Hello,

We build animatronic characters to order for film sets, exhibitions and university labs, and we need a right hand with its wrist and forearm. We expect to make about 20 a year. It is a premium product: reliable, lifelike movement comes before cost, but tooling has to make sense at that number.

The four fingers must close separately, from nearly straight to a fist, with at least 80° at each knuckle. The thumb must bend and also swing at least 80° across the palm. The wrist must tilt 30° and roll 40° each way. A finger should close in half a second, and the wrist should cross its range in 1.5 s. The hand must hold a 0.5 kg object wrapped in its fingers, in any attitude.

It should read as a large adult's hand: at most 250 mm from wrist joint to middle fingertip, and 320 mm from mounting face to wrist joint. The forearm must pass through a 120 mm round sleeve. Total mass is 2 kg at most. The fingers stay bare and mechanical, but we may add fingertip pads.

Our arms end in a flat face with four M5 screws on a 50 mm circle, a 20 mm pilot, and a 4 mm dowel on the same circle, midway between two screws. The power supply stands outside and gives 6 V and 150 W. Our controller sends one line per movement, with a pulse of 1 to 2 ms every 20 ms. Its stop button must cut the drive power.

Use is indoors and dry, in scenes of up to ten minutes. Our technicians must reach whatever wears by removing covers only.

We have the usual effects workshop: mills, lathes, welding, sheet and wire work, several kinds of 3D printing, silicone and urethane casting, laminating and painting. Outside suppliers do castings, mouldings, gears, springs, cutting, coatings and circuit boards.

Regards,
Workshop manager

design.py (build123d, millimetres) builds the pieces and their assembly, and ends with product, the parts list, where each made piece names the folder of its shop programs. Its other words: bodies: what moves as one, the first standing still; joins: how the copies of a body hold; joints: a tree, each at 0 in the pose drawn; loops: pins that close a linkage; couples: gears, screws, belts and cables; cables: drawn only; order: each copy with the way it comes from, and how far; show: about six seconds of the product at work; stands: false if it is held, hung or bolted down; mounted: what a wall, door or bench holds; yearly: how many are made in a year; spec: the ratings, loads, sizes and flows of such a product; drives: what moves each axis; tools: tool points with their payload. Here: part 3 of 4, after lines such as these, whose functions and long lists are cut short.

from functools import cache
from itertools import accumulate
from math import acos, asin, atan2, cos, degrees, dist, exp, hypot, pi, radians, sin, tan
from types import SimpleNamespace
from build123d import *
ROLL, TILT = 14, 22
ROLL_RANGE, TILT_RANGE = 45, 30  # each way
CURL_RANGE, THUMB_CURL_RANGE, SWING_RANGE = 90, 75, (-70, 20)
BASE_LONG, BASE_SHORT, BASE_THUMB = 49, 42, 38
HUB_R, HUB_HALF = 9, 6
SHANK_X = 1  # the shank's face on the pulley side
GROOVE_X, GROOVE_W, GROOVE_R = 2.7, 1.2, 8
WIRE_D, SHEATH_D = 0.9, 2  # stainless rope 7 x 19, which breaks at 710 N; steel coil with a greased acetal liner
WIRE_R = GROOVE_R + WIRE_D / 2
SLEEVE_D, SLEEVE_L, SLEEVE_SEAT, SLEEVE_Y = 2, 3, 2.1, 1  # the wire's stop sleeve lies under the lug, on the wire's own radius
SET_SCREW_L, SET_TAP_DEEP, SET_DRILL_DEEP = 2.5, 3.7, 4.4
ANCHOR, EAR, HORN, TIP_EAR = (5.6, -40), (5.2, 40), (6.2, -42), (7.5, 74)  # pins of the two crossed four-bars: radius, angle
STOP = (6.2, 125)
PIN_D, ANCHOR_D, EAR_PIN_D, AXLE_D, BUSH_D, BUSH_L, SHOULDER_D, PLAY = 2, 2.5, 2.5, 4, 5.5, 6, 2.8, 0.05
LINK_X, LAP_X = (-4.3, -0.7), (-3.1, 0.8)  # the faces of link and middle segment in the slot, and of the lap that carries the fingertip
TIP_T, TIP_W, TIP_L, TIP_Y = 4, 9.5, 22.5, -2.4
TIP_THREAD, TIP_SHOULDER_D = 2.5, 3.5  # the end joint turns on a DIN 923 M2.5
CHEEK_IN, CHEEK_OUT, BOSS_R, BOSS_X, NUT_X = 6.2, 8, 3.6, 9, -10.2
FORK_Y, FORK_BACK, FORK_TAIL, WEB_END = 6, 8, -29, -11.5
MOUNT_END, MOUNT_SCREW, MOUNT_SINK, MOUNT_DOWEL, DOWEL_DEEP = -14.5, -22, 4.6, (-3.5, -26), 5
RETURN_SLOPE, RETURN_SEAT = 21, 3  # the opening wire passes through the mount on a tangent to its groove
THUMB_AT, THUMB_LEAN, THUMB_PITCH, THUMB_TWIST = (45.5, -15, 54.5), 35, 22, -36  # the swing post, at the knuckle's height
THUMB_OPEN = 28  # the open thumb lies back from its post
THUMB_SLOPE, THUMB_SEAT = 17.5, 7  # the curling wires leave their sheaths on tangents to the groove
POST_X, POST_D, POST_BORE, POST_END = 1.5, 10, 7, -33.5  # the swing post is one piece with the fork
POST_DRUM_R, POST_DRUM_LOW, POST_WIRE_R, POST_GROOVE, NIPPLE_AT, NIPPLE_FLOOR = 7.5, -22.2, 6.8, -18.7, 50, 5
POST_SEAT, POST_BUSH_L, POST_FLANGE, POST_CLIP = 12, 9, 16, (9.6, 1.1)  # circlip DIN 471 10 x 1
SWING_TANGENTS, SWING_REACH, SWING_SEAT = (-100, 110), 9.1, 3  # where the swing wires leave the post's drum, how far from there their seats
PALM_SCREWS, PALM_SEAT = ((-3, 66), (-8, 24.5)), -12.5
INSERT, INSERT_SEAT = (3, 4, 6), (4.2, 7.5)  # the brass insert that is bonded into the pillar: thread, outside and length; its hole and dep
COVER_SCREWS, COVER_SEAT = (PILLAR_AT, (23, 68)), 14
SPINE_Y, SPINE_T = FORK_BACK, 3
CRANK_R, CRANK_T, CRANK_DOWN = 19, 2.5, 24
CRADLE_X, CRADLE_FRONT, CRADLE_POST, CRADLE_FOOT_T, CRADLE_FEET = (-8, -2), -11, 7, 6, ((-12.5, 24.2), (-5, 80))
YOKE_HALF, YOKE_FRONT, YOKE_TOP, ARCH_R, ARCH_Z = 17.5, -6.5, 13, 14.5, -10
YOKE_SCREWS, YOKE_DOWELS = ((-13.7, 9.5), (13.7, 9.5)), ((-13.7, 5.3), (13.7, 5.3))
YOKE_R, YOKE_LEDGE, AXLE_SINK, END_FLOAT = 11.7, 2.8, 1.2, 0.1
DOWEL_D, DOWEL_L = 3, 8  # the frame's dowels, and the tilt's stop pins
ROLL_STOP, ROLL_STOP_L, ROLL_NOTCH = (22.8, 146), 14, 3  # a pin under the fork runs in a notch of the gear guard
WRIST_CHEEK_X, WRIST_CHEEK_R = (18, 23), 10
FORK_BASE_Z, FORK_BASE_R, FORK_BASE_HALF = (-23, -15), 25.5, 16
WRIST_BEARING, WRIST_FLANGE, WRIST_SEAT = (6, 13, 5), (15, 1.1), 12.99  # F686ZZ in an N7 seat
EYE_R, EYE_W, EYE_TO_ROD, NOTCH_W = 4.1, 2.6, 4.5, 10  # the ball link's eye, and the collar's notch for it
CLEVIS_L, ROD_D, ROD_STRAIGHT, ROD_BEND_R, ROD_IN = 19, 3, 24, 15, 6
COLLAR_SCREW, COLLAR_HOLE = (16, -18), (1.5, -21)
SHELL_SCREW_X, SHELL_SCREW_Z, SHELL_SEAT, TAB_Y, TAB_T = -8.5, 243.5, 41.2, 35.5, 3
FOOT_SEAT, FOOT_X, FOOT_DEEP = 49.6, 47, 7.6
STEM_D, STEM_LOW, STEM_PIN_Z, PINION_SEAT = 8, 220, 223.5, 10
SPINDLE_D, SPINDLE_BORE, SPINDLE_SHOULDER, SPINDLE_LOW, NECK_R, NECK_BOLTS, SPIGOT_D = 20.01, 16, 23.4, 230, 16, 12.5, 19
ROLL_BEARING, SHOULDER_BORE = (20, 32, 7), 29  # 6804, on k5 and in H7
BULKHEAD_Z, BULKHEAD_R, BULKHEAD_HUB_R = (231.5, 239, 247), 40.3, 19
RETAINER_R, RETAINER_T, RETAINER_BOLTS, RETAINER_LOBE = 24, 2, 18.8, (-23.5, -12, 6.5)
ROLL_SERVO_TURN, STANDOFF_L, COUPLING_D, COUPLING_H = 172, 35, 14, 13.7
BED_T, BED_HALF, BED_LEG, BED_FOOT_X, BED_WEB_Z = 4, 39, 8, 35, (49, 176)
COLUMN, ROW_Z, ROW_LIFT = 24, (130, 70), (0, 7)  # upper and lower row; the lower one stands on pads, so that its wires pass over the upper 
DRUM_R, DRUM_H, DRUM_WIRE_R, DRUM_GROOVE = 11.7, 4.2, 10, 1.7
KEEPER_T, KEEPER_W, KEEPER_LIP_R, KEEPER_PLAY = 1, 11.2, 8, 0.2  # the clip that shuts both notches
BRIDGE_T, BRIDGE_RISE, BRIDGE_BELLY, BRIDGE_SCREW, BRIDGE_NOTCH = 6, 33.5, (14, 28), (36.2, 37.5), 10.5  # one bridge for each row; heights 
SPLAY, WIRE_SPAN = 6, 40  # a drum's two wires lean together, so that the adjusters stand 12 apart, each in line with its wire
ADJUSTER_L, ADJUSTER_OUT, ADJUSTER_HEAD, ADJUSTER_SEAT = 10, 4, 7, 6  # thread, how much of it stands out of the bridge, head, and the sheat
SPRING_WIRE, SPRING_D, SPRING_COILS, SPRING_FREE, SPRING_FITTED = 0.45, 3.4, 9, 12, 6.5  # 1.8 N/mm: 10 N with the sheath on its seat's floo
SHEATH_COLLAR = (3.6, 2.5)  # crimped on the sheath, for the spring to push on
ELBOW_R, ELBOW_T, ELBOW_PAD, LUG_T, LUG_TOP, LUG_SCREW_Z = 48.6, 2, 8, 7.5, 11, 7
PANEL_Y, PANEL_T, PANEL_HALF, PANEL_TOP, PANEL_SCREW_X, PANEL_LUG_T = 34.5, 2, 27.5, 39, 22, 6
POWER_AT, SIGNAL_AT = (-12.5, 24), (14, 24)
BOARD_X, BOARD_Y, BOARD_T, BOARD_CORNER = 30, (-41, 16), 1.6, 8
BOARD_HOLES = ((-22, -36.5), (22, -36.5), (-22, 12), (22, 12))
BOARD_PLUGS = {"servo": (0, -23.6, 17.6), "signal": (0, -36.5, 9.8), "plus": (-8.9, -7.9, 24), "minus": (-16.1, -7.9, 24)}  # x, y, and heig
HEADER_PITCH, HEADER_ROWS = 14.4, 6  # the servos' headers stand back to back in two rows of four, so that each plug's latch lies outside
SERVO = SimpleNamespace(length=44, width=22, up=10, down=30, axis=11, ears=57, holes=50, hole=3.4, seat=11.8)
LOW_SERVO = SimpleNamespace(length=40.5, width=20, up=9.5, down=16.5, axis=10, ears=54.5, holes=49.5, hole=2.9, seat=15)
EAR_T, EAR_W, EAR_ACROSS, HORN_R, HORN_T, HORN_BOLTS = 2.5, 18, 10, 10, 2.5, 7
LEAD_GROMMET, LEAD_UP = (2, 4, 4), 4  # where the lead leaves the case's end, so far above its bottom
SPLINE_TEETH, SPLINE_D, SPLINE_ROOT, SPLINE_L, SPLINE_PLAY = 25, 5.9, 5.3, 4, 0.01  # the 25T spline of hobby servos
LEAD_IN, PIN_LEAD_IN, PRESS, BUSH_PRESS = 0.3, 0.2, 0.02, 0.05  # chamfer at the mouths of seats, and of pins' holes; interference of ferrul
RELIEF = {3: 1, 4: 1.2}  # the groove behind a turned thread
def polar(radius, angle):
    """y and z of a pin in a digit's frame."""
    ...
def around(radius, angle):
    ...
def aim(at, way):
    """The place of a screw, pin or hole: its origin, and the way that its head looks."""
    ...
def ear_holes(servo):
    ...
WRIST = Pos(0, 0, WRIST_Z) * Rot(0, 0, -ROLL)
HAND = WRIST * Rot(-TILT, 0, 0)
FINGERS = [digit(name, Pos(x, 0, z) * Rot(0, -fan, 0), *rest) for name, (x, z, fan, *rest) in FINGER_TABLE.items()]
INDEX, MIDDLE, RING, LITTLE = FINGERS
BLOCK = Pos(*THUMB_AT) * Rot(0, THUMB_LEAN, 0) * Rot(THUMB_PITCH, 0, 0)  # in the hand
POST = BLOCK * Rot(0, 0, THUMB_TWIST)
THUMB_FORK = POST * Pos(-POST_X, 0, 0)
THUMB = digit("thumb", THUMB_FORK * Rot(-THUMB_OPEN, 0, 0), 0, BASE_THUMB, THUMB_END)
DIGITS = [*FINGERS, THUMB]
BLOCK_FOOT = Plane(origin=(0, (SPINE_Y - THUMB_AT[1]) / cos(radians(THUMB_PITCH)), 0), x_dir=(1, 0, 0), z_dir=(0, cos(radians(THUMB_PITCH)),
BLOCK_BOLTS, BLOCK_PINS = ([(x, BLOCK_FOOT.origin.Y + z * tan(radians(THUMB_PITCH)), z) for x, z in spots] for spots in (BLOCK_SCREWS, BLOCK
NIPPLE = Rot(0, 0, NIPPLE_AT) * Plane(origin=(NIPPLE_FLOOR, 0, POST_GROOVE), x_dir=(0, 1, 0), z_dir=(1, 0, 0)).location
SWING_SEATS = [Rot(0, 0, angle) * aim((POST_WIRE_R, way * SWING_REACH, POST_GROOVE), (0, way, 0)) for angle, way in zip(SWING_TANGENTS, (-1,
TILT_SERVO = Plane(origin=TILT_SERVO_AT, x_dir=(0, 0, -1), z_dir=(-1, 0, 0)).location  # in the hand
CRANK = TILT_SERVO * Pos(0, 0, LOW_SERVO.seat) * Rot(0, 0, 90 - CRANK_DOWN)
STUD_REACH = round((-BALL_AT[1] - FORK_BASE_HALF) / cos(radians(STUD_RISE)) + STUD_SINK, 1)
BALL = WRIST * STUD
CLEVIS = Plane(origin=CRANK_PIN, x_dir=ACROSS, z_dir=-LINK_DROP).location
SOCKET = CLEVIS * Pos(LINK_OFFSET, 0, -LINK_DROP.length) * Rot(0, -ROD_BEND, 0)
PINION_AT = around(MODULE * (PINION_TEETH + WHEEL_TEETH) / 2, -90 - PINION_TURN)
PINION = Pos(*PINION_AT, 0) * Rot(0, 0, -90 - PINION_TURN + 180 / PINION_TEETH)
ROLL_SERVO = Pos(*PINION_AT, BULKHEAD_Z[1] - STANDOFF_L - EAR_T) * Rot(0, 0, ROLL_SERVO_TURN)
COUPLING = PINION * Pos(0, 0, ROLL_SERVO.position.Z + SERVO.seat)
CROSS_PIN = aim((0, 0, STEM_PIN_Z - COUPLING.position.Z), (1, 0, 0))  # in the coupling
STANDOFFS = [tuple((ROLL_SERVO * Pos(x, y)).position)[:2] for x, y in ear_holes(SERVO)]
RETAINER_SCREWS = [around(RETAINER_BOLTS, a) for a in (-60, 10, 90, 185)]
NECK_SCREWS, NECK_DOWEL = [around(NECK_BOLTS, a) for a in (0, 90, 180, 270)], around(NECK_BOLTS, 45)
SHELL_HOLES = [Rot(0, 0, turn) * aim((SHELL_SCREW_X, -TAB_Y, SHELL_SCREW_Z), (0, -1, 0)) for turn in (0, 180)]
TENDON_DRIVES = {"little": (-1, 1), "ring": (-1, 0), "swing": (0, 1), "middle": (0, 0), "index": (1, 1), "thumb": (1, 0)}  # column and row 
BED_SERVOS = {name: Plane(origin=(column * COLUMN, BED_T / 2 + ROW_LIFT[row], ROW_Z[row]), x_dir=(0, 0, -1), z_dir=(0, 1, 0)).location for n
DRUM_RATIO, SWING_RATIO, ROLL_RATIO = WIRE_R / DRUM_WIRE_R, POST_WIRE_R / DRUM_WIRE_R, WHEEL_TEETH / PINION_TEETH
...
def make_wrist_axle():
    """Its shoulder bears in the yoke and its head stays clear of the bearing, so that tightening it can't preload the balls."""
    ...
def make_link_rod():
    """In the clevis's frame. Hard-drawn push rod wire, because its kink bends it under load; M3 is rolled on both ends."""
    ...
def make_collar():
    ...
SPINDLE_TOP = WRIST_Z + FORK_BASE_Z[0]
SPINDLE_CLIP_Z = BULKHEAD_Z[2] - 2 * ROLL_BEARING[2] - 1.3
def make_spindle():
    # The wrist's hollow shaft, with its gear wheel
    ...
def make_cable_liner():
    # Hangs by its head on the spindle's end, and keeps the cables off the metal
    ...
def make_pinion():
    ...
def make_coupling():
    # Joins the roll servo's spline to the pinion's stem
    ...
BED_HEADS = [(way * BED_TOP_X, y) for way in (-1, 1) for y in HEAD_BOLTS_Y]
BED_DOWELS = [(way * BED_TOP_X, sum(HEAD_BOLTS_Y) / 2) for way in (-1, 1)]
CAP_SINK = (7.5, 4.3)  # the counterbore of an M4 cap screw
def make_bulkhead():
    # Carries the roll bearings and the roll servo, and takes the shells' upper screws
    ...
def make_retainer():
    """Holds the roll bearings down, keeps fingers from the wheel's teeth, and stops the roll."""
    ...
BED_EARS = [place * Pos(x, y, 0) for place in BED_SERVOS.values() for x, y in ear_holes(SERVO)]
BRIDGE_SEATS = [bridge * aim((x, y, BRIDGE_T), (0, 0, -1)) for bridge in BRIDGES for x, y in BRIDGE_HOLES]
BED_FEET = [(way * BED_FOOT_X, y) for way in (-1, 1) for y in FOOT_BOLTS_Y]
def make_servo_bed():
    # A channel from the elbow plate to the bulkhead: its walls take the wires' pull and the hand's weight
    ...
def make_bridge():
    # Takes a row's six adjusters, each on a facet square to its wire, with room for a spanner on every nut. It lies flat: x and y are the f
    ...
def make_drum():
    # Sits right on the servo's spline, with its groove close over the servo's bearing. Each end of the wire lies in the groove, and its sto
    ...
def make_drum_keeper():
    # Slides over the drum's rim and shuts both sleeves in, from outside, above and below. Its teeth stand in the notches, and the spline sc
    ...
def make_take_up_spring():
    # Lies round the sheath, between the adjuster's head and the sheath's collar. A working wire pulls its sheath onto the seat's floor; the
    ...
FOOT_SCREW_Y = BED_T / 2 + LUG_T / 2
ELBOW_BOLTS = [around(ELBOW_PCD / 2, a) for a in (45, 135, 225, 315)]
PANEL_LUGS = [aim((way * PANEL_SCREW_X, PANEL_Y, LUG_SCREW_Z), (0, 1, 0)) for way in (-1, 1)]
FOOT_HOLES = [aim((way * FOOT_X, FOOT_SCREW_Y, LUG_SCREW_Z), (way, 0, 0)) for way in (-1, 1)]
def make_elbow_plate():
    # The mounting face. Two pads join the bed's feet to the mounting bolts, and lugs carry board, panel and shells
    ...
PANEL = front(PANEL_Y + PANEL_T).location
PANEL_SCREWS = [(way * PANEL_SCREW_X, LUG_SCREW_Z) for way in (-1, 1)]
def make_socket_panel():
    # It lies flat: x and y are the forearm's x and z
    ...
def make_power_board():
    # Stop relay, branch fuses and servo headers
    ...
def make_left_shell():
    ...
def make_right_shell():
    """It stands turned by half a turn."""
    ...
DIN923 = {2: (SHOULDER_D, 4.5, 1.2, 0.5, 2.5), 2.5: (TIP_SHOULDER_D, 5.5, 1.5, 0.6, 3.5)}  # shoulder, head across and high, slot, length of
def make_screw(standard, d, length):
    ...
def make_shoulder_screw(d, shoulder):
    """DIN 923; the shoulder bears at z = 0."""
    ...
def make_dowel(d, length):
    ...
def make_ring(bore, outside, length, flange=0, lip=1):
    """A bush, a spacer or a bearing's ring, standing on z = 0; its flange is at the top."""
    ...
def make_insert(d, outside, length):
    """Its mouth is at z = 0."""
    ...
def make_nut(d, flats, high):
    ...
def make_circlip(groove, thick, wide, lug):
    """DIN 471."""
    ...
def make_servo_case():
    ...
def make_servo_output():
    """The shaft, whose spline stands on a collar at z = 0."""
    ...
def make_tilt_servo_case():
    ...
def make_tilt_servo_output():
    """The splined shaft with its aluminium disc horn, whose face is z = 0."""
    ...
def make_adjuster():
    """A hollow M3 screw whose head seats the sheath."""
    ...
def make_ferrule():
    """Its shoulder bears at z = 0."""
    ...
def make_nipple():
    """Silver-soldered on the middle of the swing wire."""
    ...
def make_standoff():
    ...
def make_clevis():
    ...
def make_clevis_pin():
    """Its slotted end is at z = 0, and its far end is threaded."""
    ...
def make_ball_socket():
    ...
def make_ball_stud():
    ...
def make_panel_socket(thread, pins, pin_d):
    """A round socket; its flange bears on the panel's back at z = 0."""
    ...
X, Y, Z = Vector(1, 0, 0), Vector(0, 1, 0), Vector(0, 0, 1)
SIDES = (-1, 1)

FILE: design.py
OUTPUTS = [*DRUMS.values(), COUPLING]
SPLINE_WASHERS = [*(place * Pos(0, 0, DRUM_H + KEEPER_T) for place in DRUMS.values()), COUPLING * Pos(0, 0, DRUM_H)]
STRAP_FLAT = Plane(origin=(SHANK_X + PLAY, 0, 0), x_dir=Z, z_dir=X).location
SPINE_BACK = SPINE_Y + SPINE_T
COVER_SEATS = [aim((x, COVER_SEAT, z), Y) for x, z in COVER_SCREWS]
WRIST_SIDES = [WRIST * aim((0, 0, 0), way * X) for way in SIDES]
BEARING_X = WRIST_CHEEK_X[1] + WRIST_FLANGE[1] - WRIST_BEARING[2]


def along(frame, x, yz=(0, 0)):
    """A pin or screw of a digit, with its head toward +x."""
    return frame * aim((x, *yz), X)


def on_horn(place, high):
    return [place * Pos(0, way * HORN_BOLTS, high) for way in SIDES]


# ---------------------------------------------------------------- cables
def at(place, *point):
    return [round(v, 3) for v in (place * Pos(*point or (0, 0, 0))).position]


def toward(place, *way):
    return [round(v, 5) for v in (place * Pos(Vector(*way).normalized())).position - place.position]


def via(body, place, point, way=(0, 0, 1)):
    return [body, at(place, *point), toward(place, *way)]


def s_bend(start, end):
    """The ends of the straight stretch by which a sheath crosses from one point to another, between two bends of SHEATH_R."""
    (a, leave), (b, arrive) = ((Vector(point), Vector(way)) for _, point, way in (start, end))
    across = (b - a).normalized()
    for _ in range(40):
        out, back = (SHEATH_R * tan(radians(across.get_angle(way) / 2)) for way in (leave, arrive))
        across = (b - arrive * back - a - leave * out).normalized()
    return [via(start[0], FOREARM, point, across) for point in (a + (leave + across) * out, b - (arrive + across) * back)]


FOREARM = Location()
SHEATH_R = 20  # the sheaths' bends in the forearm
PASSING = (24, 182)  # y and z up to which the lower row's sheaths run straight, in pairs, midway between the upper row's lock nuts
BUNDLE_PITCH, BUNDLE_ROW, ENTRY_Y = 2.2, 1.2, (-1.3, 2.6)  # the twelve sheaths pass the spindle in two rows, which they enter as they lie on the bed
YOKE_PITCH, YOKE_LANE = 2.5, (0.75, -1, 6)  # and the yoke, about this point
PALM_LANES = {  # the closing and the opening sheath on their way past the tilt servo, bent to R17 at the tightest for the fingers and R11 for the thumb: points and headings in the hand
    "little": ([((-13.9, -2.6, 20.7), (-1.21, -0.22, 1)), ((-20.3, -6.8, 35.6), (0.07, -0.26, 1))],
               [((-13.5, -0.4, 20.7), (-0.95, -0.07, 1)), ((-20.2, -4.3, 34.5), (-0.09, -0.33, 1))]),
    "ring": ([((-7, -2.9, 16.9), (-0.66, -0.1, 1)), ((-10.9, -4.5, 26.3), (-0.19, -0.21, 1)), ((-9.3, -8.1, 52.1), (0, -0.09, 1))],
             [((-6.7, -0.5, 16.2), (-0.65, -0.04, 1)), ((-10.5, -1.4, 26), (-0.15, -0.14, 1)), ((-10.1, -5.6, 48), (0.02, -0.18, 1))]),
    "swing": ([((-1.1, -3.4, 16.5), (-0.01, -0.36, 1)), ((1.7, -10.4, 30.4), (0.4, -0.23, 1)), ((13.1, -11.8, 45.9), (2.16, 0.04, 1))],
              [((1.7, -5.9, 26.7), (-0.1, -0.53, 1)), ((13.8, -11.4, 48.3), (3.43, 0.46, 1))]),
    "middle": ([((3.8, -4.8, 23), (0.21, -0.4, 1)), ((5.6, -9.3, 41.1), (-0.06, -0.02, 1))],
               [((6.5, -4.7, 24.6), (0.35, -0.61, 1)), ((6.4, -8, 63.5), (-0.24, 0.16, 1))]),
    "index": ([((9, -5.6, 25.6), (0.39, -0.5, 1)), ((14.8, -9.1, 48.3), (0.18, 0.02, 1))],
              [((11.4, -5.3, 25.8), (0.47, -0.69, 1)), ((17.7, -7.4, 56.4), (0.06, 0.12, 1)), ((18.7, -5.5, 72.4), (0.06, 0.12, 1))]),
    "thumb": ([((9.6, -1.7, 15.4), (0.64, 0.15, 1)), ((18.3, -0.8, 22.3), (2.5, -0.09, 1))],
              [((9.5, 0.2, 14.6), (0.65, 0.12, 1)), ((16.6, 1.2, 20.6), (2.22, 0.11, 1))]),
}

def tendon(name, opening):
    """One half of a wire, from its drum to its pulley, and the sheath that it runs in from the adjuster to the hand."""
    (column, row), lane, hand = TENDON_DRIVES[name], list(TENDON_DRIVES).index(name), 2 * opening - 1
    adjuster = ADJUSTERS[6 * row + 2 * (column + 1) + opening]
    bundle, in_yoke = ((lane - 2.5) * BUNDLE_PITCH, hand * BUNDLE_ROW), Vector((lane - 2.5) * YOKE_PITCH, hand * BUNDLE_ROW) + YOKE_LANE
    wound = lambda body, angle: via(body, BED_SERVOS[name] * Rot(0, 0, -hand * angle), (DRUM_WIRE_R, 0, SERVO.seat + DRUM_GROOVE), (0, -hand, 0))
    start = [*(via(f"{name} drum", DRUMS[name] * DRUM_SLEEVES[opening], (0, 0, z), (0, 0, -1)) for z in (SLEEVE_L, 0)), *([wound(f"{name} drum", 30)] if opening else []), wound("forearm", 90 + SPLAY), via("forearm", adjuster, (0, 0, ADJUSTER_OUT - ADJUSTER_L))]
    sheath = [via("forearm", adjuster, (0, 0, z)) for z in (SPRING_AT - ADJUSTER_SEAT + 0.2, SPRING_AT + SPRING_FITTED + SHEATH_COLLAR[1])]
    if row:
        sheath += [via("forearm", FOREARM, (column * COLUMN + hand * BUNDLE_ROW, *PASSING))]
    spindle = via("forearm", FOREARM, ((2 * column + hand / 2) * BUNDLE_PITCH, ENTRY_Y[row], SPINDLE_LOW))
    sheath += [*s_bend(sheath[-1], spindle), spindle, via("wrist", WRIST, (*bundle, FORK_BASE_Z[1] - 4)),
              via("hand", HAND, in_yoke, (min(in_yoke.X, 0) / 25, -0.1, 1)), *(via("hand", HAND, point, tuple(way)) for point, way in PALM_LANES[name][opening])]
    into = lambda body, seat, *depths: [via(body, seat, (0, 0, -depth), (0, 0, -1)) for depth in depths]
    if name == "swing":
        seat, nipple, touch = HAND * BLOCK * SWING_SEATS[opening], THUMB_TWIST + NIPPLE_AT, SWING_TANGENTS[opening]
        sheath += into("hand", seat, 0, SWING_SEAT - 0.2)
        wrap = lambda body, angle: via(body, HAND * BLOCK * Rot(0, 0, angle), (POST_WIRE_R, 0, POST_GROOVE), (0, -hand, 0))
        return start + sheath + [wrap("hand", touch), wrap("thumb fork", nipple + hand * 40), wrap("thumb fork", nipple)], sheath
    d = next(d for d in DIGITS if d.name == name)
    if name == "thumb":
        sheath += [via("hand", HAND * POST, (0.6, hand * 1.1, POST_END)), *into("thumb fork", HAND * THUMB_FORK * THUMB_WAYS[opening], 0, THUMB_SEAT - 0.2)]
        body, place, touch = "thumb fork", HAND * THUMB_FORK, 90 + THUMB_SLOPE
    elif opening:
        sheath += into("hand", d.knuckle * RETURN_WAY, -0.5, RETURN_SEAT - 0.2)
        body, place, touch = "hand", d.knuckle, 90 + RETURN_SLOPE
    else:
        sheath += [via("hand", d.knuckle * FERRULE, (0, 0, z)) for z in (-3.8, -1)]
        body, place, touch = "hand", d.knuckle, 90
    wrap = lambda body, place, angle: via(body, place * Rot(-hand * angle, 0, 0), (GROOVE_X, 0, WIRE_R), (0, -hand, 0))
    turns = [wrap(body, place, 70), wrap(f"{name} base", d.base, 45)] if opening else [wrap(body, place, 60)] if d is THUMB else []
    ends = [via(f"{name} base", d.base * HUB_SLEEVE, (0, 0, z), (0, 0, -hand)) for z in (opening * SLEEVE_L, SLEEVE_L / 2)]
    return start + sheath + [wrap(body, place, touch), *turns, *ends], sheath


def header(name):
    """x, y and height of a servo's plug; those with even numbers stand in the front row."""
    (x, y, high), (column, row) = BOARD_PLUGS["servo"], divmod(HEADERS[name], 2)
    return x + (column - 1.5) * HEADER_PITCH, y + (row - 0.5) * HEADER_ROWS, high


def to_board(plug):
    x, y, high = header(plug) if plug in HEADERS else BOARD_PLUGS[plug]
    return via("forearm", FOREARM, (x, y, LUG_TOP + BOARD_T + high), (0, 0, -1))


def down_front(x, *heights):
    return [via("forearm", FOREARM, (x, BED_T / 2 - SERVO.down - 2.5, z), (0, 0, -1)) for z in heights]


def servo_lead(place, servo, body="forearm"):
    return via(body, place, (servo.axis + LEAD_GROMMET[0], 0, LEAD_UP - servo.down), (1, 0, 0))


TENDONS = [tendon(name, opening) for name in TENDON_DRIVES for opening in (0, 1)]
HEADERS = {"roll": 0, "little": 1, "ring": 2, "swing": 3, "middle": 4, "tilt": 5, "thumb": 6, "index": 7}
SERVO_LEADS = [[servo_lead(BED_SERVOS[name], SERVO), *(down_front(header(name)[0], ROW_Z[1] + 10) if row == 0 else []), to_board(name)]
               for name, (column, row) in TENDON_DRIVES.items()]
ROLL_LEAD = [servo_lead(ROLL_SERVO, SERVO), via("forearm", FOREARM, (-36.5, -24, 170), (-0.2, -1, -1)), via("forearm", FOREARM, (-33, -31, 152), (0.3, -0.1, -1)), *down_front(-31, ROW_Z[1] + 10), to_board("roll")]
TILT_LEAD = [servo_lead(HAND * TILT_SERVO, LOW_SERVO, "hand"), via("hand", HAND, (3, 4.5, 18), (-1, 0, -0.1)), via("hand", HAND, (-8.4, 1, 8), (-0.1, -0.35, -1)), via("wrist", WRIST, (-7, -6, -6), (0.5, -0.2, -1)),
             via("wrist", WRIST, (-2, -5, FORK_BASE_Z[0] + 2), (0, 0, -1)), via("forearm", FOREARM, (-2, -5, SPINDLE_LOW - 2), (0, 0, -1)), via("forearm", FOREARM, (0, -5, 177), (0, 0, -1)),
             via("forearm", FOREARM, (5, -21, 168), (0.3, -1, 0)), *down_front(10.4, 158, ROW_Z[1] + 10), to_board("tilt")]


def from_panel(spot, x, z, back):
    return via("forearm", FOREARM, (spot[0] + x, PANEL_Y - back, spot[1] + z), (0, -1, 0))


def supply_wire(plug, x):
    """It rises from the socket and bends down into its plug, on a radius of three times its thickness."""
    plug_x, plug_y, high = BOARD_PLUGS[plug]
    top = LUG_TOP + BOARD_T + high + 10
    return [from_panel(POWER_AT, x, 3.9, 13), via("forearm", FOREARM, (plug_x, plug_y + 19.7, top - 9.3), (0, -0.1, 1)), via("forearm", FOREARM, (plug_x, plug_y + 10, top), -Y), to_board(plug)]


# ---------------------------------------------------------------- lists for the product
def copies(name, *numbers):
    return [f"{name}-{n}" for n in numbers]


def first(name, count, start=1):
    return copies(name, *range(start, start + count))


def thread(d, start, end, male=True, pitch=None):
    return {"male": male, "d": d, "pitch": pitch or {2: 0.4, 2.5: 0.45, 3: 0.5, 4: 0.7, 5: 0.8}[d], "from": [round(v, 3) for v in start], "to": [round(v, 3) for v in end]}


def tapped(d, depth, places):
    """Threads that run down from these places."""
    return [thread(d, at(place), at(place, 0, 0, -depth), False) for place in places]


def made(folder, material, finish, threads=None, **more):
    return {"folder": folder, "material": material, "finish": finish, **({"threads": threads} if threads else {}), **more}


def bought(name, material, finish, grams, *threads, **more):
    return {"bought": name, "material": material, "finish": finish, "grams": grams, **({"threads": list(threads)} if threads else {}), **more}


def put(names, place, way, travel):
    return {"put": [names] if isinstance(names, str) else names, "from": toward(place, *way), "travel": travel}


def lead_in(name, *moves):
    return {"put": [name], "path": [[travel * v for v in toward(place, *way)] for place, way, travel in moves]}


def hinge(name, on, moves, place, axis=(1, 0, 0), span=None):
    return {"name": name, "type": "hinge", "on": on, "moves": moves, "at": at(place), "axis": toward(place, *axis), **({"range": span} if span else {})}


SEGMENTS = {  # base segment, inner link, middle segment, strap
    "index": ("Base segment-1", "Inner link-1", "Middle segment-1", "Strap-1"),
    "middle": ("Base segment-2", "Inner link-2", "Long middle segment-1", "Long strap-1"),
    "ring": ("Base segment-3", "Inner link-3", "Middle segment-2", "Strap-2"),
    "little": ("Short base segment-1", "Short inner link-1", "Short middle segment-1", "Short strap-1"),
    "thumb": ("Thumb base segment-1", "Thumb inner link-1", "Thumb end segment-1", None),
}
NUMBERED = list(enumerate(DIGITS, 1))
KNUCKLE_PINS = ("Knuckle axle", "Anchor pin", "Stop screw")
ON_SPLINE = ("Servo output", "Spline washer", "Spline screw")
AXIS_OF = {name: "thumb swing" if name == "swing" else f"{name} curl" for name in TENDON_DRIVES}


def digit_bodies(n, d):
    base, link, middle, strap = SEGMENTS[d.name]
    bodies = {"base": [base, f"Knuckle bush-{n}", f"Hub sleeve-{n}", f"Wire set screw-{n}", f"Joint pin-{n}"], "link": [link], "middle": [middle, f"Ear pin-{n}"]}
    if strap:
        bodies["base"] += [f"Strap screw-{2 * n - 1}"]
        bodies |= {"tip": [f"Fingertip-{n}", f"Tip screw-{n}", f"Strap screw-{2 * n}"], "strap": [strap]}
    return {f"{d.name} {part}": names for part, names in bodies.items()}


def digit_joints(d):
    root, travel = ("thumb fork", THUMB_CURL_RANGE) if d is THUMB else ("hand", CURL_RANGE)
    base, middle = f"{d.name} base", f"{d.name} middle"
    joints = [hinge(f"{d.name} curl", root, base, d.knuckle, span=[-d.curl, travel - d.curl]), hinge(f"{d.name} middle joint", base, middle, d.middle), hinge(f"{d.name} anchor", root, f"{d.name} link", d.link)]
    return joints if d is THUMB else joints + [hinge(f"{d.name} end joint", middle, f"{d.name} tip", d.tip), hinge(f"{d.name} horn", base, f"{d.name} strap", d.strap)]


def digit_loops(d):
    pins = [("link", "middle", d.ear)] + ([] if d is THUMB else [("strap", "tip", d.tip_ear)])
    return [{"between": [f"{d.name} {a}", f"{d.name} {b}"], "at": at(place), "axis": toward(place, 1, 0, 0)} for a, b, place in pins]


def digit_steps(n, d):
    """A digit is built on the bench, with its fork."""
    base, link, middle, strap = SEGMENTS[d.name]
    right, left = (lambda names: put(names, d.base, (1, 0, 0), 30)), (lambda names: put(names, d.base, (-1, 0, 0), 30))
    linkage = {"group": f"{d.name} linkage", "steps": [{"put": [middle]}, put(link, d.middle, (0, -1, 0), 15), left(f"Ear pin-{n}")]}
    steps = [{"put": [base]}, right(f"Knuckle bush-{n}"), put(f"@{d.name} linkage", d.base, (0, -0.3, 0.95), 70), right(f"Joint pin-{n}"), put(f"Hub sleeve-{n}", d.base, (0, 1, 0), 15), right(f"Wire set screw-{n}")]
    if strap:
        steps += [left(f"Fingertip-{n}"), right(f"Tip screw-{n}"), right(strap), right(first("Strap screw", 2, 2 * n - 1)), put(f"Knuckle fork-{n}", d.knuckle, (0, 0, -1), 30)]
    else:
        steps += [put("@thumb root", HAND * POST, (0, 0, -1), 30)]
    return [linkage, {"group": d.name, "steps": steps + [right(f"{pin}-{n}") for pin in KNUCKLE_PINS]}]


def base_threads(length, horn):
    return tapped(2.5, HUB_HALF - GROOVE_X - GROOVE_W / 2, [aim((HUB_HALF, SLEEVE_Y, WIRE_R), X)]) + (tapped(2, HUB_HALF + SHANK_X, [Pos(0, 0, length) * aim((SHANK_X, *polar(*HORN)), X)]) if horn else [])


def fork_threads(turn):
    return tapped(3, -NUT_X - CHEEK_IN, [aim((NUT_X, 0, 0), -X)]) + tapped(2, CHEEK_OUT - CHEEK_IN, [aim((CHEEK_OUT, *polar(STOP[0], STOP[1] + turn)), X)])


def axle_threads(head, shank, screw):
    return [thread(screw[0], (0, 0, -shank[1] - RELIEF[screw[0]]), (0, 0, -shank[1] - screw[1]))]


def flat(spots, z):
    return [Pos(x, y, z) for x, y in spots]


HARD, ALLOY, STAINLESS = "aluminium 7075-T6", "aluminium 6061-T6", "stainless steel 303"
HARD_STAINLESS = "stainless steel 17-4PH"  # bar as sold in condition H1025
BLACK, BRIGHT, GREY, WHITE, BLUE = "#141416 anodised", "aluminium", "#77746e anodised", "#f1ece2 plastic", "#4f9bf0 paint"
DIGIT_SERVO = "hobby servo 44 x 22 x 40, digital, coreless, metal gears, magnetic sensor, 25T spline, travel to 320 degrees, torque limit and overload fold-back programmable, 3.5 N m, 6 V, 3 A"
WRIST_SERVO = "hobby servo low profile, digital, brushless, steel gears, aluminium case, torque limit and overload fold-back programmable, 2.7 N m, 6 V, 3.5 A, with disc horn"
HORN_THREADS = tapped(3, HORN_T, flat([around(HORN_BOLTS, a) for a in (0, 90, 180, 270)], 0))
POWER_SOCKET, SIGNAL_SOCKET = "round panel socket WS20, 4 pins of 25 A", "round panel socket GX16, 10 pins of 3 A"
WRIST_BALLS, BALL_LINK = "flanged ball bearing F686ZZ 6 x 13 x 5", "ball link M3 with 6 mm ball on a long hardened M3 stud, hexagon socket 2.5"
CLEVIS_UNIT, SLEEVE = "steel clevis M3 with screw-in 2 mm pin", "swaged copper stop sleeve 2 x 3 for 0.9 mm wire rope"
SCREWS = {"Board screw": "M3x6", "Panel screw": "M3x8", "Bridge screw": "M2.5x12", "Servo screw": "M3x6", "Spline screw": "M3x6", "Retainer screw": "M2.5x6", "Shell screw": "M4x10", "Shell foot screw": "M4x8",
          "Collar screw": "M2.5x6", "Mount screw": "M3x16", "Spine screw": "M3x8", "Tilt servo screw": "M2.5x8", "Crank screw": "M3x5", "Cover screw": "M3x6", "Long cover screw": "M3x12"}  # stainless button heads
DOWELS = {"Anchor pin": (ANCHOR_D, 2 * CHEEK_OUT), "Coupling pin": (ANCHOR_D, COUPLING_D), "Joint pin": (PIN_D, 6), "Ear pin": (EAR_PIN_D, 3.5), "Spine dowel": (PIN_D, 8),
          "Frame dowel": (DOWEL_D, DOWEL_L), "Tilt stop pin": (DOWEL_D, DOWEL_L), "Roll stop pin": (DOWEL_D, ROLL_STOP_L)}
PIN_HOLDERS = {
    **{f"{pin}-{n}": SEGMENTS[d.name][k] for n, d in NUMBERED for pin, k in (("Joint pin", 0), ("Ear pin", 2))},
    **{f"Anchor pin-{n}": "Thumb fork-1" if d is THUMB else f"Knuckle fork-{n}" for n, d in NUMBERED},
    **dict.fromkeys(first("Spine dowel", 8), "Spine-1"),
    **dict.fromkeys([*first("Tilt stop pin", 2), "Roll stop pin-1"], "Wrist fork-1"),
    "Frame dowel-1": "Servo bed-1", "Frame dowel-2": "Servo bed-1", "Frame dowel-3": "Spindle-1", "Coupling pin-1": "Coupling-1",
}
STALL, STEADY, SERVO_SPEED = 3.5, 1.3, 300  # N m, N m, degrees a second
SHEATH_FRICTION, SHEATH_BENDS = 0.1, {"little": 270, "ring": 245, "swing": 280, "middle": 160, "index": 210, "thumb": 285}  # rope on liner; degrees through which the loaded sheath turns in all
IDLE_PULL = 10  # N, the most that the take-up spring leaves in the idle half of a wire
TILT_STALL, TILT_STEADY, TILT_LEVERAGE = 2.7, 1, 0.88  # N m, N m, and the link's ratio with the hand right back; it is 1.24 upright and 1.64 right forward


def drive(joint, number, ratio, share, idle=0):
    """ratio: the servo's turns for one of the joint. idle: the pull of a wire that is dragged back through its sheath."""
    drag = idle * DRUM_WIRE_R / 1000 * (1 / share - share)
    return {"joint": joint, "by": [f"Servo-{number}", f"Servo output-{number}"], "rated": round((STEADY * share - drag) * ratio, 2), "peak": round((STALL * share - drag) * ratio, 2), "speed": round(SERVO_SPEED / ratio)}


def grip(curl, thumb, swing):
    return {**{f"{f.name} curl": curl - f.curl for f in FINGERS}, "thumb curl": thumb, "thumb swing": swing}


if __name__ == "__main__":
    assembly = Compound(children=[
        make_elbow_plate(),  # Elbow plate-1
        Pos(0, 0, LUG_TOP) * make_power_board(),  # Power board-1
        *[Pos(x, y, LUG_TOP + BOARD_T) * make_screw("ISO7380", 3, 6) for x, y in BOARD_HOLES],  # Board screw
        PANEL * make_socket_panel(),  # Socket panel-1
        *[aim((x, PANEL_Y + PANEL_T, z), Y) * make_screw("ISO7380", 3, 8) for x, z in PANEL_SCREWS],  # Panel screw
        PANEL_PLACES[0] * make_panel_socket(20, 4, 2),  # Power socket-1
        PANEL_PLACES[0] * Pos(0, 0, PANEL_T) * make_nut(20, 23, 2),  # Power socket nut-1
        PANEL_PLACES[1] * make_panel_socket(16, 10, 1),  # Signal socket-1
        PANEL_PLACES[1] * Pos(0, 0, PANEL_T) * make_nut(16, 18, 2),  # Signal socket nut-1
        make_servo_bed(),  # Servo bed-1
        *[aim((x, y, CAP_SINK[1]), -Z) * make_screw("ISO4762", 4, 10) for x, y in BED_FEET],  # Bed screw
        *[Pos(x, y, BULKHEAD_Z[2] - CAP_SINK[1]) * make_screw("ISO4762", 4, 10) for x, y in BED_HEADS],  # Bed screw
        *[Pos(x, y, BULKHEAD_Z[1] - DOWEL_L / 2) * make_dowel(DOWEL_D, DOWEL_L) for x, y in BED_DOWELS],  # Frame dowel
        *[seat * Pos(0, 0, BRIDGE_T) * make_screw("ISO7380", 2.5, 12) for seat in BRIDGE_SEATS],  # Bridge screw
        *[place * make_servo_case() for place in (*BED_SERVOS.values(), ROLL_SERVO)],  # Servo
        *[place * make_servo_output() for place in OUTPUTS],  # Servo output
        *[place * Pos(0, 0, EAR_T) * make_screw("ISO7380", 3, 6) for place in BED_EARS],  # Servo screw
        *[ROLL_SERVO * aim((x, y, 0), -Z) * make_screw("ISO7380", 3, 6) for x, y in ear_holes(SERVO)],  # Servo screw
        *[place * make_drum() for place in DRUMS.values()],  # Drum
        *[place * seat * make_ring(WIRE_D, SLEEVE_D, SLEEVE_L) for place in DRUMS.values() for seat in DRUM_SLEEVES],  # Drum sleeve
        *[place * make_drum_keeper() for place in DRUMS.values()],  # Drum keeper
        *[place * make_ring(3.2, 7, 0.5) for place in SPLINE_WASHERS],  # Spline washer
        *[place * Pos(0, 0, 0.5) * make_screw("ISO7380", 3, 6) for place in SPLINE_WASHERS],  # Spline screw
        *[place * make_bridge() for place in BRIDGES],  # Bridge
        *[place * Pos(0, 0, ADJUSTER_OUT) * make_adjuster() for place in ADJUSTERS],  # Adjuster
        *[place * make_nut(3, 5.5, 1.5) for place in ADJUSTERS],  # Adjuster nut
        *[place * Pos(0, 0, SPRING_AT) * make_take_up_spring() for place in ADJUSTERS],  # Take-up spring
        *[place * Pos(0, 0, SPRING_AT + SPRING_FITTED) * make_ring(SHEATH_D, *SHEATH_COLLAR) for place in ADJUSTERS],  # Sheath collar
        make_bulkhead(),  # Bulkhead-1
        *[Pos(0, 0, BULKHEAD_Z[2] - k * ROLL_BEARING[2]) * make_ring(24.2, *ROLL_BEARING[1:]) for k in (2, 1)],  # Roll bearing outer ring
        *[Pos(0, 0, BULKHEAD_Z[2] - k * ROLL_BEARING[2]) * make_ring(ROLL_BEARING[0], 23.8, ROLL_BEARING[2]) for k in (2, 1)],  # Roll bearing inner ring
        Pos(0, 0, BULKHEAD_Z[2]) * make_retainer(),  # Retainer-1
        *[Pos(x, y, BULKHEAD_Z[2] + RETAINER_T) * make_screw("ISO7380", 2.5, 6) for x, y in RETAINER_SCREWS],  # Retainer screw
        Pos(*PINION_AT, BULKHEAD_Z[2] + RETAINER_T - 9) * make_ring(STEM_D, PINION_SEAT + BUSH_PRESS, 10, 15),  # Pinion bush-1
        PINION * make_pinion(),  # Pinion-1
        COUPLING * make_coupling(),  # Coupling-1
        COUPLING * CROSS_PIN * Pos(0, 0, -COUPLING_D / 2) * make_dowel(ANCHOR_D, COUPLING_D),  # Coupling pin-1
        *[Pos(x, y, BULKHEAD_Z[1]) * make_standoff() for x, y in STANDOFFS],  # Standoff
        Rot(0, 0, -ROLL) * make_spindle(),  # Spindle-1
        Pos(0, 0, SPINDLE_CLIP_Z + 0.05) * make_circlip(19, 1.2, 2.6, 4),  # Spindle circlip-1
        make_cable_liner(),  # Cable liner-1
        make_left_shell(),  # Left shell-1
        Rot(0, 0, 180) * make_right_shell(),  # Right shell-1
        *[hole * Pos(0, 0, SHELL_SEAT - TAB_Y) * make_screw("ISO7380", 4, 10) for hole in SHELL_HOLES],  # Shell screw
        *[aim((way * FOOT_SEAT, FOOT_SCREW_Y, LUG_SCREW_Z), way * X) * make_screw("ISO7380", 4, 8) for way in SIDES],  # Shell foot screw
        WRIST * make_wrist_fork(),  # Wrist fork-1
        WRIST * Pos(*NECK_DOWEL, FORK_BASE_Z[0] - DOWEL_L / 2) * make_dowel(DOWEL_D, DOWEL_L),  # Frame dowel-3
        WRIST * Pos(*around(*ROLL_STOP), FORK_BASE_Z[1] - ROLL_STOP_L) * make_dowel(DOWEL_D, ROLL_STOP_L),  # Roll stop pin-1
        *[WRIST * hole * Pos(0, 0, 0.5 - DOWEL_L) * make_dowel(DOWEL_D, DOWEL_L) for hole in TILT_STOPS],  # Tilt stop pin
        *[WRIST * Pos(x, y, FORK_BASE_Z[1]) * make_screw("ISO7380", 3, 12) for x, y in NECK_SCREWS],  # Fork screw
        WRIST * make_collar(),  # Collar-1
        WRIST * aim((COLLAR_SCREW[0], -FORK_BASE_HALF - 2, COLLAR_SCREW[1]), -Y) * make_screw("ISO7380", 2.5, 6),  # Collar screw-1
        *[place * Pos(0, 0, BEARING_X) * make_ring(8.6, *WRIST_BEARING[1:], *WRIST_FLANGE) for place in WRIST_SIDES],  # Wrist bearing outer ring
        *[place * Pos(0, 0, BEARING_X) * make_ring(WRIST_BEARING[0], 8.2, WRIST_BEARING[2]) for place in WRIST_SIDES],  # Wrist bearing inner ring
        *[place * Pos(0, 0, BEARING_X + WRIST_BEARING[2] + END_FLOAT) * make_wrist_axle() for place in WRIST_SIDES],  # Wrist axle
        BALL * make_ball_stud(),  # Ball stud-1
        SOCKET * make_ball_socket(),  # Ball socket-1
        CLEVIS * make_link_rod(),  # Link rod-1
        CLEVIS * make_clevis(),  # Clevis-1
        along(CLEVIS, 3) * make_clevis_pin(),  # Clevis pin-1
        HAND * make_wrist_yoke(),  # Wrist yoke-1
        HAND * make_yoke_grommet(),  # Yoke grommet-1
        HAND * SPINE * make_spine(),  # Spine-1
        *[HAND * aim((x, SPINE_BACK, z), Y) * make_screw("ISO7380", 3, 16) for x, z in SPINE_M3[:4]],  # Mount screw
        *[HAND * aim((x, SPINE_BACK, z), Y) * make_screw("ISO7380", 3, 8) for x, z in SPINE_M3[4:]],  # Spine screw
        *[HAND * aim((x, SPINE_BACK, z), -Y) * make_dowel(PIN_D, 8) for x, z in SPINE_DOWELS],  # Spine dowel
        HAND * make_servo_cradle(),  # Servo cradle-1
        HAND * TILT_SERVO * make_tilt_servo_case(),  # Tilt servo-1
        HAND * CRANK * make_tilt_servo_output(),  # Tilt servo output-1
        *[HAND * TILT_SERVO * aim((x, y, 0), -Z) * make_screw("ISO7380", 2.5, 8) for x, y in ear_holes(LOW_SERVO)],  # Tilt servo screw
        HAND * CRANK * make_crank(),  # Crank-1
        *[at * make_screw("ISO7380", 3, 5) for at in on_horn(HAND * CRANK, CRANK_T)],  # Crank screw
        HAND * make_palm(),  # Palm-1
        HAND * PILLAR * make_insert(*INSERT),  # Palm insert-1
        *[HAND * aim((x, PALM_SEAT, z), -Y) * make_screw("ISO7380", 4, 6) for x, z in PALM_SCREWS],  # Palm screw
        *[f.knuckle * FERRULE * make_ferrule() for f in FINGERS],  # Ferrule
        HAND * make_back_cover(),  # Back cover-1
        HAND * COVER_SEATS[0] * make_screw("ISO7380", 3, 12),  # Long cover screw-1
        HAND * COVER_SEATS[1] * make_screw("ISO7380", 3, 6),  # Cover screw-1
        HAND * BLOCK * make_thumb_block(),  # Thumb block-1
        HAND * BLOCK * aim((0, 0, POST_DRUM_LOW), -Z) * make_ring(POST_D, POST_SEAT + BUSH_PRESS, POST_BUSH_L, POST_FLANGE),  # Post bush-1
        HAND * POST * NIPPLE * make_nipple(),  # Swing nipple-1
        HAND * POST * Pos(0, 0, POST_CLIP_Z + 0.05) * make_circlip(POST_CLIP[0], 1, 1.8, 3.3),  # Post circlip-1
        HAND * THUMB_FORK * make_thumb_fork(),  # Thumb fork-1
        *[f.knuckle * make_knuckle_mount() for f in FINGERS],  # Knuckle mount
        *[f.knuckle * make_knuckle_fork() for f in FINGERS],  # Knuckle fork
        *[along(d.knuckle, BOSS_X + PLAY) * make_knuckle_axle() for d in DIGITS],  # Knuckle axle
        *[along(d.knuckle, -CHEEK_OUT, polar(*ANCHOR)) * make_dowel(ANCHOR_D, 2 * CHEEK_OUT) for d in DIGITS],  # Anchor pin
        *[along(d.knuckle, CHEEK_OUT, polar(*STOP)) * make_screw("ISO7045", 2, 4) for d in DIGITS],  # Stop screw
        *[f.base * make_base_segment() for f in (INDEX, MIDDLE, RING)],  # Base segment
        LITTLE.base * make_short_base_segment(),  # Short base segment-1
        THUMB.base * make_thumb_base_segment(),  # Thumb base segment-1
        *[along(d.base, HUB_HALF - BUSH_L) * make_ring(AXLE_D, BUSH_D + 2 * PRESS, BUSH_L) for d in DIGITS],  # Knuckle bush
        *[d.base * HUB_SLEEVE * make_ring(WIRE_D, SLEEVE_D, SLEEVE_L) for d in DIGITS],  # Hub sleeve
        *[along(d.base, GROOVE_X + SLEEVE_D / 2 + SET_SCREW_L, (SLEEVE_Y, WIRE_R)) * make_screw("ISO4026", 2.5, SET_SCREW_L) for d in DIGITS],  # Wire set screw
        *[along(d.middle, -HUB_HALF + 0.5) * make_dowel(PIN_D, 6) for d in DIGITS],  # Joint pin
        *[f.link * make_inner_link() for f in (INDEX, MIDDLE, RING)],  # Inner link
        LITTLE.link * make_short_inner_link(),  # Short inner link-1
        THUMB.link * make_thumb_inner_link(),  # Thumb inner link-1
        *[f.middle * make_middle_segment() for f in (INDEX, RING)],  # Middle segment

        MIDDLE.middle * make_long_middle_segment(),  # Long middle segment-1
        LITTLE.middle * make_short_middle_segment(),  # Short middle segment-1
        THUMB.middle * make_thumb_end_segment(),  # Thumb end segment-1
        *[along(d.ear, LINK_X[0] + PLAY) * make_dowel(EAR_PIN_D, 3.5) for d in DIGITS],  # Ear pin
        *[f.tip * make_fingertip() for f in FINGERS],  # Fingertip
        *[along(f.tip, TIP_FACE) * make_shoulder_screw(TIP_THREAD, TIP_SHOULDER) for f in FINGERS],  # Tip screw
        *[f.strap * STRAP_FLAT * make_strap() for f in (INDEX, RING)],  # Strap
        MIDDLE.strap * STRAP_FLAT * make_long_strap(),  # Long strap-1
        LITTLE.strap * STRAP_FLAT * make_short_strap(),  # Short strap-1
        *[along(place, SHANK_X) * make_shoulder_screw(2, 1.6) for f in FINGERS for place in (f.strap, f.tip_ear)],  # Strap screw
    ])


product = {
    "name": "Animatronic hand with wrist and forearm",
    "yearly": 20,
    "pieces": {
        "Base segment": made("base_segment", HARD, BLACK, base_threads(BASE_LONG, True)),
        "Short base segment": made("short_base_segment", HARD, BLACK, base_threads(BASE_SHORT, True)),
        "Thumb base segment": made("thumb_base_segment", HARD, BLACK, base_threads(BASE_THUMB, False)),
        **{name: made(name.lower().replace(" ", "_"), HARD, BLACK) for name in ("Middle segment", "Long middle segment", "Short middle segment", "Thumb end segment", "Inner link", "Short inner link", "Thumb inner link",
                                                                                 "Strap", "Long strap", "Short strap")},
        "Fingertip": made("fingertip", HARD, BLACK, tapped(TIP_THREAD, TIP_T, [aim((TIP_FACE, 0, 0), X)]) + tapped(2, 6, [aim((SHANK_X, *polar(*TIP_EAR)), X)])),
        "Knuckle fork": made("knuckle_fork", HARD, BLACK, fork_threads(0)),
        "Thumb fork": made("thumb_fork", HARD, BLACK, fork_threads(-THUMB_OPEN)),
        "Knuckle mount": made("knuckle_mount", HARD, BRIGHT, tapped(3, 2 * FORK_Y, [aim((0, FORK_Y, MOUNT_SCREW), Y)])),
        "Knuckle axle": made("knuckle_axle", HARD_STAINLESS, "stainless steel", axle_threads(*KNUCKLE_AXLE)),
        "Thumb block": made("thumb_block", HARD, BLACK, tapped(3, 5.5, [aim(spot, BLOCK_FOOT.z_dir) for spot in BLOCK_BOLTS])),
        "Palm": made("palm", "resin", WHITE),
        "Back cover": made("back_cover", "resin", WHITE),
        "Collar": made("collar", "resin", WHITE),
        "Yoke grommet": made("yoke_grommet", "PA12", "black plastic"),
        "Cable liner": made("cable_liner", "PA12", "black plastic"),
        "Spine": made("spine", ALLOY, BRIGHT, tapped(3, SPINE_T, flat(COVER_SCREWS[1:], SPINE_T))),
        "Servo cradle": made("servo_cradle", ALLOY, BRIGHT, tapped(3, 6, [aim((x, SPINE_Y, z), Y) for x, z in CRADLE_FEET]) + tapped(4, 4.7, [aim((x, CRADLE_FRONT, z), -Y) for x, z in PALM_SCREWS])
                             + tapped(2.5, 6, [aim(spot, X) for spot in CRADLE_EARS])),
        "Crank": made("crank", ALLOY, GREY),
        "Link rod": made("link_rod", "stainless spring steel 301", "stainless steel", [thread(ROD_D, (0, 0, ROD_IN - CLEVIS_L), (0, 0, -CLEVIS_L - 1)),
                                                                               thread(ROD_D, at(CLEVIS.inverse() * SOCKET, 0, 0, EYE_TO_ROD), at(CLEVIS.inverse() * SOCKET, 0, 0, EYE_TO_ROD + ROD_IN + 1))]),
        "Wrist yoke": made("wrist_yoke", ALLOY, BRIGHT, tapped(4, 7, [aim((way * (YOKE_HALF - AXLE_SINK), 0, 0), way * X) for way in SIDES]) + tapped(3, 7, [aim((x, SPINE_Y, z), Y) for x, z in YOKE_SCREWS])),
        "Wrist fork": made("wrist_fork", ALLOY, BRIGHT, tapped(2.5, 6, [COLLAR_TAP]) + tapped(3, 5.2, [STUD_SEAT])),
        "Wrist axle": made("wrist_axle", STAINLESS, "stainless steel", axle_threads(*WRIST_AXLE)),
        "Spindle": made("spindle", HARD, GREY, tapped(3, 6, flat(NECK_SCREWS, SPINDLE_TOP))),
        "Pinion": made("pinion", "brass C360", "brass"),
        "Coupling": made("coupling", HARD, BRIGHT),
        "Bulkhead": made("bulkhead", ALLOY, BLACK, tapped(2.5, 5, flat(RETAINER_SCREWS, BULKHEAD_Z[2])) + tapped(3, BULKHEAD_Z[2] - BULKHEAD_Z[1], flat(STANDOFFS, BULKHEAD_Z[2]))
                         + tapped(4, 7, SHELL_HOLES)),
        "Retainer": made("retainer", ALLOY, GREY),
        "Servo bed": made("servo_bed", ALLOY, BRIGHT, tapped(3, BED_T, BED_EARS) + tapped(2.5, 7, BRIDGE_SEATS) + tapped(4, 7.5, [*(aim((x, y, ELBOW_PAD), -Z) for x, y in BED_FEET), *flat(BED_HEADS, BULKHEAD_Z[1])])),
        "Bridge": made("bridge", HARD, BRIGHT, tapped(3, WIRE_SPAN - BRIDGE_RISE, BRIDGE_TAPS)),
        "Drum": made("drum", HARD, BRIGHT),
        "Drum keeper": made("drum_keeper", "PA12", "black plastic"),
        "Take-up spring": made("take_up_spring", "spring steel", "blackened spring steel"),
        "Elbow plate": made("elbow_plate", ALLOY, BRIGHT, tapped(5, ELBOW_PAD, flat(ELBOW_BOLTS, ELBOW_PAD)) + tapped(3, 8, flat(BOARD_HOLES, LUG_TOP)) + tapped(3, PANEL_LUG_T, PANEL_LUGS) + tapped(4, FOOT_DEEP - 1, FOOT_HOLES)),
        "Socket panel": made("socket_panel", ALLOY, BRIGHT),
        "Power board": made("power_board", "FR4", "green plastic"),
        "Left shell": made("left_shell", "PA12", BLUE, inside="black plastic"),
        "Right shell": made("right_shell", "PA12", BLUE, inside="black plastic"),
        **{name: {"bought": f"ISO7380 {size}", "finish": "stainless steel"} for name, size in SCREWS.items()},
        "Palm screw": {"bought": "ISO7380 M4x6", "finish": "blackened steel"},
        "Palm insert": {"bought": f"INSERT M{INSERT[0]}x{INSERT[2]}"},
        "Fork screw": {"bought": "ISO7380 M3x12", "finish": "blackened steel"},
        "Stop screw": {"bought": "ISO7045 M2x4", "finish": "stainless steel"},
        "Bed screw": {"bought": "ISO4762 M4x10", "finish": "blackened steel"},
        "Spline washer": {"bought": "ISO7089 M3", "finish": "stainless steel"},
        "Wire set screw": {"bought": "ISO4026 M2.5x2.5", "finish": "stainless steel"},
        "Adjuster nut": {"bought": "ISO4035 M3"},
        **{name: bought(f"hardened dowel pin {d} m6 x {length}, stainless, ISO 8734", "stainless steel 420", "stainless steel", round(0.006 * d * d * length, 2)) for name, (d, length) in DOWELS.items()},
        **{name: bought(SLEEVE, "copper", "copper", 0.07) for name in ("Hub sleeve", "Drum sleeve")},
        "Tip screw": bought(f"slotted shoulder screw DIN 923 M{TIP_THREAD} x {TIP_SHOULDER:g}, class 5.8", "steel, nickel plated", "nickel", 0.7, thread(TIP_THREAD, (0, 0, 0), (0, 0, -DIN923[TIP_THREAD][-1]))),
        "Strap screw": bought("slotted shoulder screw DIN 923 M2 x 1.6", "stainless steel", "stainless steel", 0.3, thread(2, (0, 0, 0), (0, 0, -2.5))),
        "Knuckle bush": bought("wrapped composite bush 4 x 5.5 x 6", "mild steel strip with sintered bronze and PTFE lining", "tin-plated steel", 0.5),
        "Post bush": bought("flanged plain bush 10 x 12 x 9, flange 16", "acetal (POM)", "grey plastic", 0.55),
        "Pinion bush": bought("flanged plain bush 8 x 10 x 10, flange 15", "acetal (POM)", "grey plastic", 0.5),
        "Post circlip": bought("shaft circlip DIN 471 10 x 1, groove 9.6 x 1.1", "spring steel", "blackened spring steel", 0.34, flexible=True),
        "Spindle circlip": bought("shaft circlip DIN 471 20 x 1.2, groove 19 x 1.3", "spring steel", "blackened spring steel", 1.3, flexible=True),
        "Roll bearing outer ring": {"bought": "BEARING 6804"},
        "Roll bearing inner ring": {"bought": "BEARING 6804"},
        "Wrist bearing outer ring": bought(WRIST_BALLS, "bearing steel 100Cr6", "stainless steel", 2.2),
        "Wrist bearing inner ring": bought(WRIST_BALLS, "bearing steel 100Cr6", "stainless steel", 0.9),
        "Standoff": bought("male-female hexagon standoff M3 x 35 + 6, 5 across flats, aluminium", "aluminium", BRIGHT, 2, thread(3, (0, 0, 0), (0, 0, 6)), thread(3, (0, 0, -STANDOFF_L), (0, 0, 8 - STANDOFF_L), False)),
        "Adjuster": bought("Bowden cable adjuster M3 x 10 for 2 mm sheath, seat 6 deep", "brass", "brass", 1.1, thread(3, (0, 0, 0), (0, 0, -ADJUSTER_L))),
        "Sheath collar": bought("crimp sleeve 3.6 x 2.5 for 2 mm sheath", "copper", "copper", 0.15),
        "Ferrule": bought("stepped ferrule for 2 mm sheath", "brass, nickel plated", "nickel", 0.15),
        "Swing nipple": bought("barrel nipple 2 x 2.6 for 0.9 mm wire rope", "brass", "brass", 0.06),
        "Clevis": bought(CLEVIS_UNIT, "steel, nickel plated", "nickel", 2.4, thread(ROD_D, (0, 0, -CLEVIS_L), (0, 0, ROD_IN - CLEVIS_L), False), thread(PIN_D, (-CRANK_T / 2 - 0.1, 0, 0), (-3, 0, 0), False)),
        "Clevis pin": bought(CLEVIS_UNIT, "stainless steel", "stainless steel", 0.14, thread(PIN_D, (0, 0, -3.1 - CRANK_T / 2), (0, 0, -6))),
        "Ball socket": bought(BALL_LINK, "stainless steel", "stainless steel", 1.1, thread(ROD_D, (0, 0, EYE_TO_ROD), (0, 0, EYE_TO_ROD + ROD_IN), False)),
        "Ball stud": bought(BALL_LINK, "stainless steel 420", "stainless steel", 2.7, thread(3, (0, 0, -STUD_REACH), (0, 0, -STUD_REACH - 5))),
        "Servo": bought(DIGIT_SERVO, "PA6-GF30", "black plastic", 73.6),
        "Servo output": bought(DIGIT_SERVO, "steel", "steel", 1.4, *tapped(3, 6.5, [Pos(0, 0, SPLINE_L)])),
        "Tilt servo": bought(WRIST_SERVO, "aluminium", BLACK, 59),
        "Tilt servo output": bought(WRIST_SERVO, "aluminium", BRIGHT, 3, *HORN_THREADS),
        "Power socket": bought(POWER_SOCKET, "zinc alloy, nickel plated", "nickel", 19, thread(20, (0, 0, 0), (0, 0, 12), pitch=1)),
        "Power socket nut": bought(POWER_SOCKET, "brass, nickel plated", "nickel", 2.4, thread(20, (0, 0, 0), (0, 0, 2), False, 1)),
        "Signal socket": bought(SIGNAL_SOCKET, "zinc alloy, nickel plated", "nickel", 11, thread(16, (0, 0, 0), (0, 0, 12), pitch=1)),
        "Signal socket nut": bought(SIGNAL_SOCKET, "brass, nickel plated", "nickel", 1.5, thread(16, (0, 0, 0), (0, 0, 2), False, 1)),
    },
    "bodies": {
        "forearm": ["Elbow plate-1"],
        **{f"{name} drum": [*(f"{piece}-{n}" for piece in ("Drum", "Drum keeper", *ON_SPLINE)), *first("Drum sleeve", 2, 2 * n - 1)] for n, name in enumerate(TENDON_DRIVES, 1)},
        "pinion": ["Pinion-1", "Coupling-1", "Coupling pin-1", *(f"{piece}-7" for piece in ON_SPLINE)],
        "wrist": ["Spindle-1", "Spindle circlip-1", "Cable liner-1", *first("Roll bearing inner ring", 2), "Wrist fork-1", *first("Fork screw", 4), "Frame dowel-3", "Roll stop pin-1", *first("Tilt stop pin", 2),
                  "Collar-1", "Collar screw-1", *first("Wrist bearing outer ring", 2), "Ball stud-1"],
        "hand": ["Wrist yoke-1", *first("Wrist bearing inner ring", 2), *first("Wrist axle", 2), "Spine-1", *first("Spine screw", 6), *first("Spine dowel", 8), "Yoke grommet-1", "Servo cradle-1", "Tilt servo-1",
                 "Palm-1", "Palm insert-1", *first("Palm screw", 2), "Back cover-1", "Cover screw-1", "Long cover screw-1", "Thumb block-1", "Post bush-1",
                 *(copy for name in ("Tilt servo screw", "Mount screw", "Ferrule", "Knuckle mount", "Knuckle fork", *KNUCKLE_PINS) for copy in first(name, 4))],
        "crank": ["Crank-1", "Tilt servo output-1", *first("Crank screw", 2)],
        "wrist link": ["Clevis-1", "Clevis pin-1", "Link rod-1", "Ball socket-1"],
        "thumb fork": ["Thumb fork-1", "Swing nipple-1", "Post circlip-1", *(f"{pin}-5" for pin in KNUCKLE_PINS)],
        **{body: names for n, d in NUMBERED for body, names in digit_bodies(n, d).items()},
    },
    "joins": [
        *([pin, holder, how] for pin, holder in PIN_HOLDERS.items() for how in ("press", "glue")),  # a light press, with retaining compound
        *([f"Knuckle bush-{n}", SEGMENTS[d.name][0], "press"] for n, d in NUMBERED),
        *([f"Ferrule-{n}", f"Knuckle mount-{n}", "press"] for n, _ in NUMBERED[:4]),
        ["Post bush-1", "Thumb block-1", "press"],
        *([piece, "Wrist fork-1", "press"] for piece in first("Wrist bearing outer ring", 2)),
        ["Pinion bush-1", "Bulkhead-1", "press"],
        ["Yoke grommet-1", "Wrist yoke-1", "glue"],
        ["Palm insert-1", "Palm-1", "glue"],
        *([ring, "Spindle-1", "press"] for ring in first("Roll bearing inner ring", 2)),
        ["Cable liner-1", "Spindle-1", "glue"],
        ["Spindle circlip-1", "Spindle-1", "snap"],
        ["Post circlip-1", "Thumb fork-1", "snap"],
    ],
    "joints": [
        hinge("wrist roll", "forearm", "wrist", WRIST, (0, 0, 1), [ROLL - ROLL_RANGE, ROLL + ROLL_RANGE]),
        hinge("pinion", "forearm", "pinion", COUPLING, (0, 0, 1)),
        hinge("wrist tilt", "wrist", "hand", WRIST, span=[TILT - TILT_RANGE, TILT + TILT_RANGE]),
        hinge("crank", "hand", "crank", HAND * CRANK, (0, 0, 1)),
        hinge("clevis", "crank", "wrist link", CLEVIS),
        hinge("thumb swing", "hand", "thumb fork", HAND * POST, (0, 0, 1), list(SWING_RANGE)),
        *(joint for d in DIGITS for joint in digit_joints(d)),
        *(hinge(f"{name} drum", "forearm", f"{name} drum", place, (0, 0, 1)) for name, place in DRUMS.items()),
    ],
    "loops": [{"between": ["wrist link", "wrist"], "type": "ball", "at": at(BALL), "axis": toward(WRIST, 1, 0, 0)}, *(loop for d in DIGITS for loop in digit_loops(d))],
    "couples": [
        {"follows": "pinion", "drive": "wrist roll", "ratio": -ROLL_RATIO, "between": ["Pinion-1", "Spindle-1"]},
        *({"follows": f"{name} drum", "drive": AXIS_OF[name], "ratio": SWING_RATIO if name == "swing" else -DRUM_RATIO, "cable": True} for name in TENDON_DRIVES),
    ],
    "drives": [
        drive("wrist roll", 7, ROLL_RATIO, 0.9),
        {"joint": "wrist tilt", "by": ["Tilt servo-1", "Tilt servo output-1"], "rated": round(TILT_STEADY * TILT_LEVERAGE, 2), "peak": round(TILT_STALL * TILT_LEVERAGE, 1), "speed": 113},  # the least over its range
        *(drive(AXIS_OF[name], n, SWING_RATIO if name == "swing" else DRUM_RATIO, exp(-SHEATH_FRICTION * radians(SHEATH_BENDS[name])), IDLE_PULL) for n, name in enumerate(TENDON_DRIVES, 1)),
    ],
    "tools": [{"on": "Palm-1", "at": at(HAND, 0, -30, 80), "payload_kg": 0.5}],  # the fingers hold it against the palm, each with 0.4 N m at its knuckle
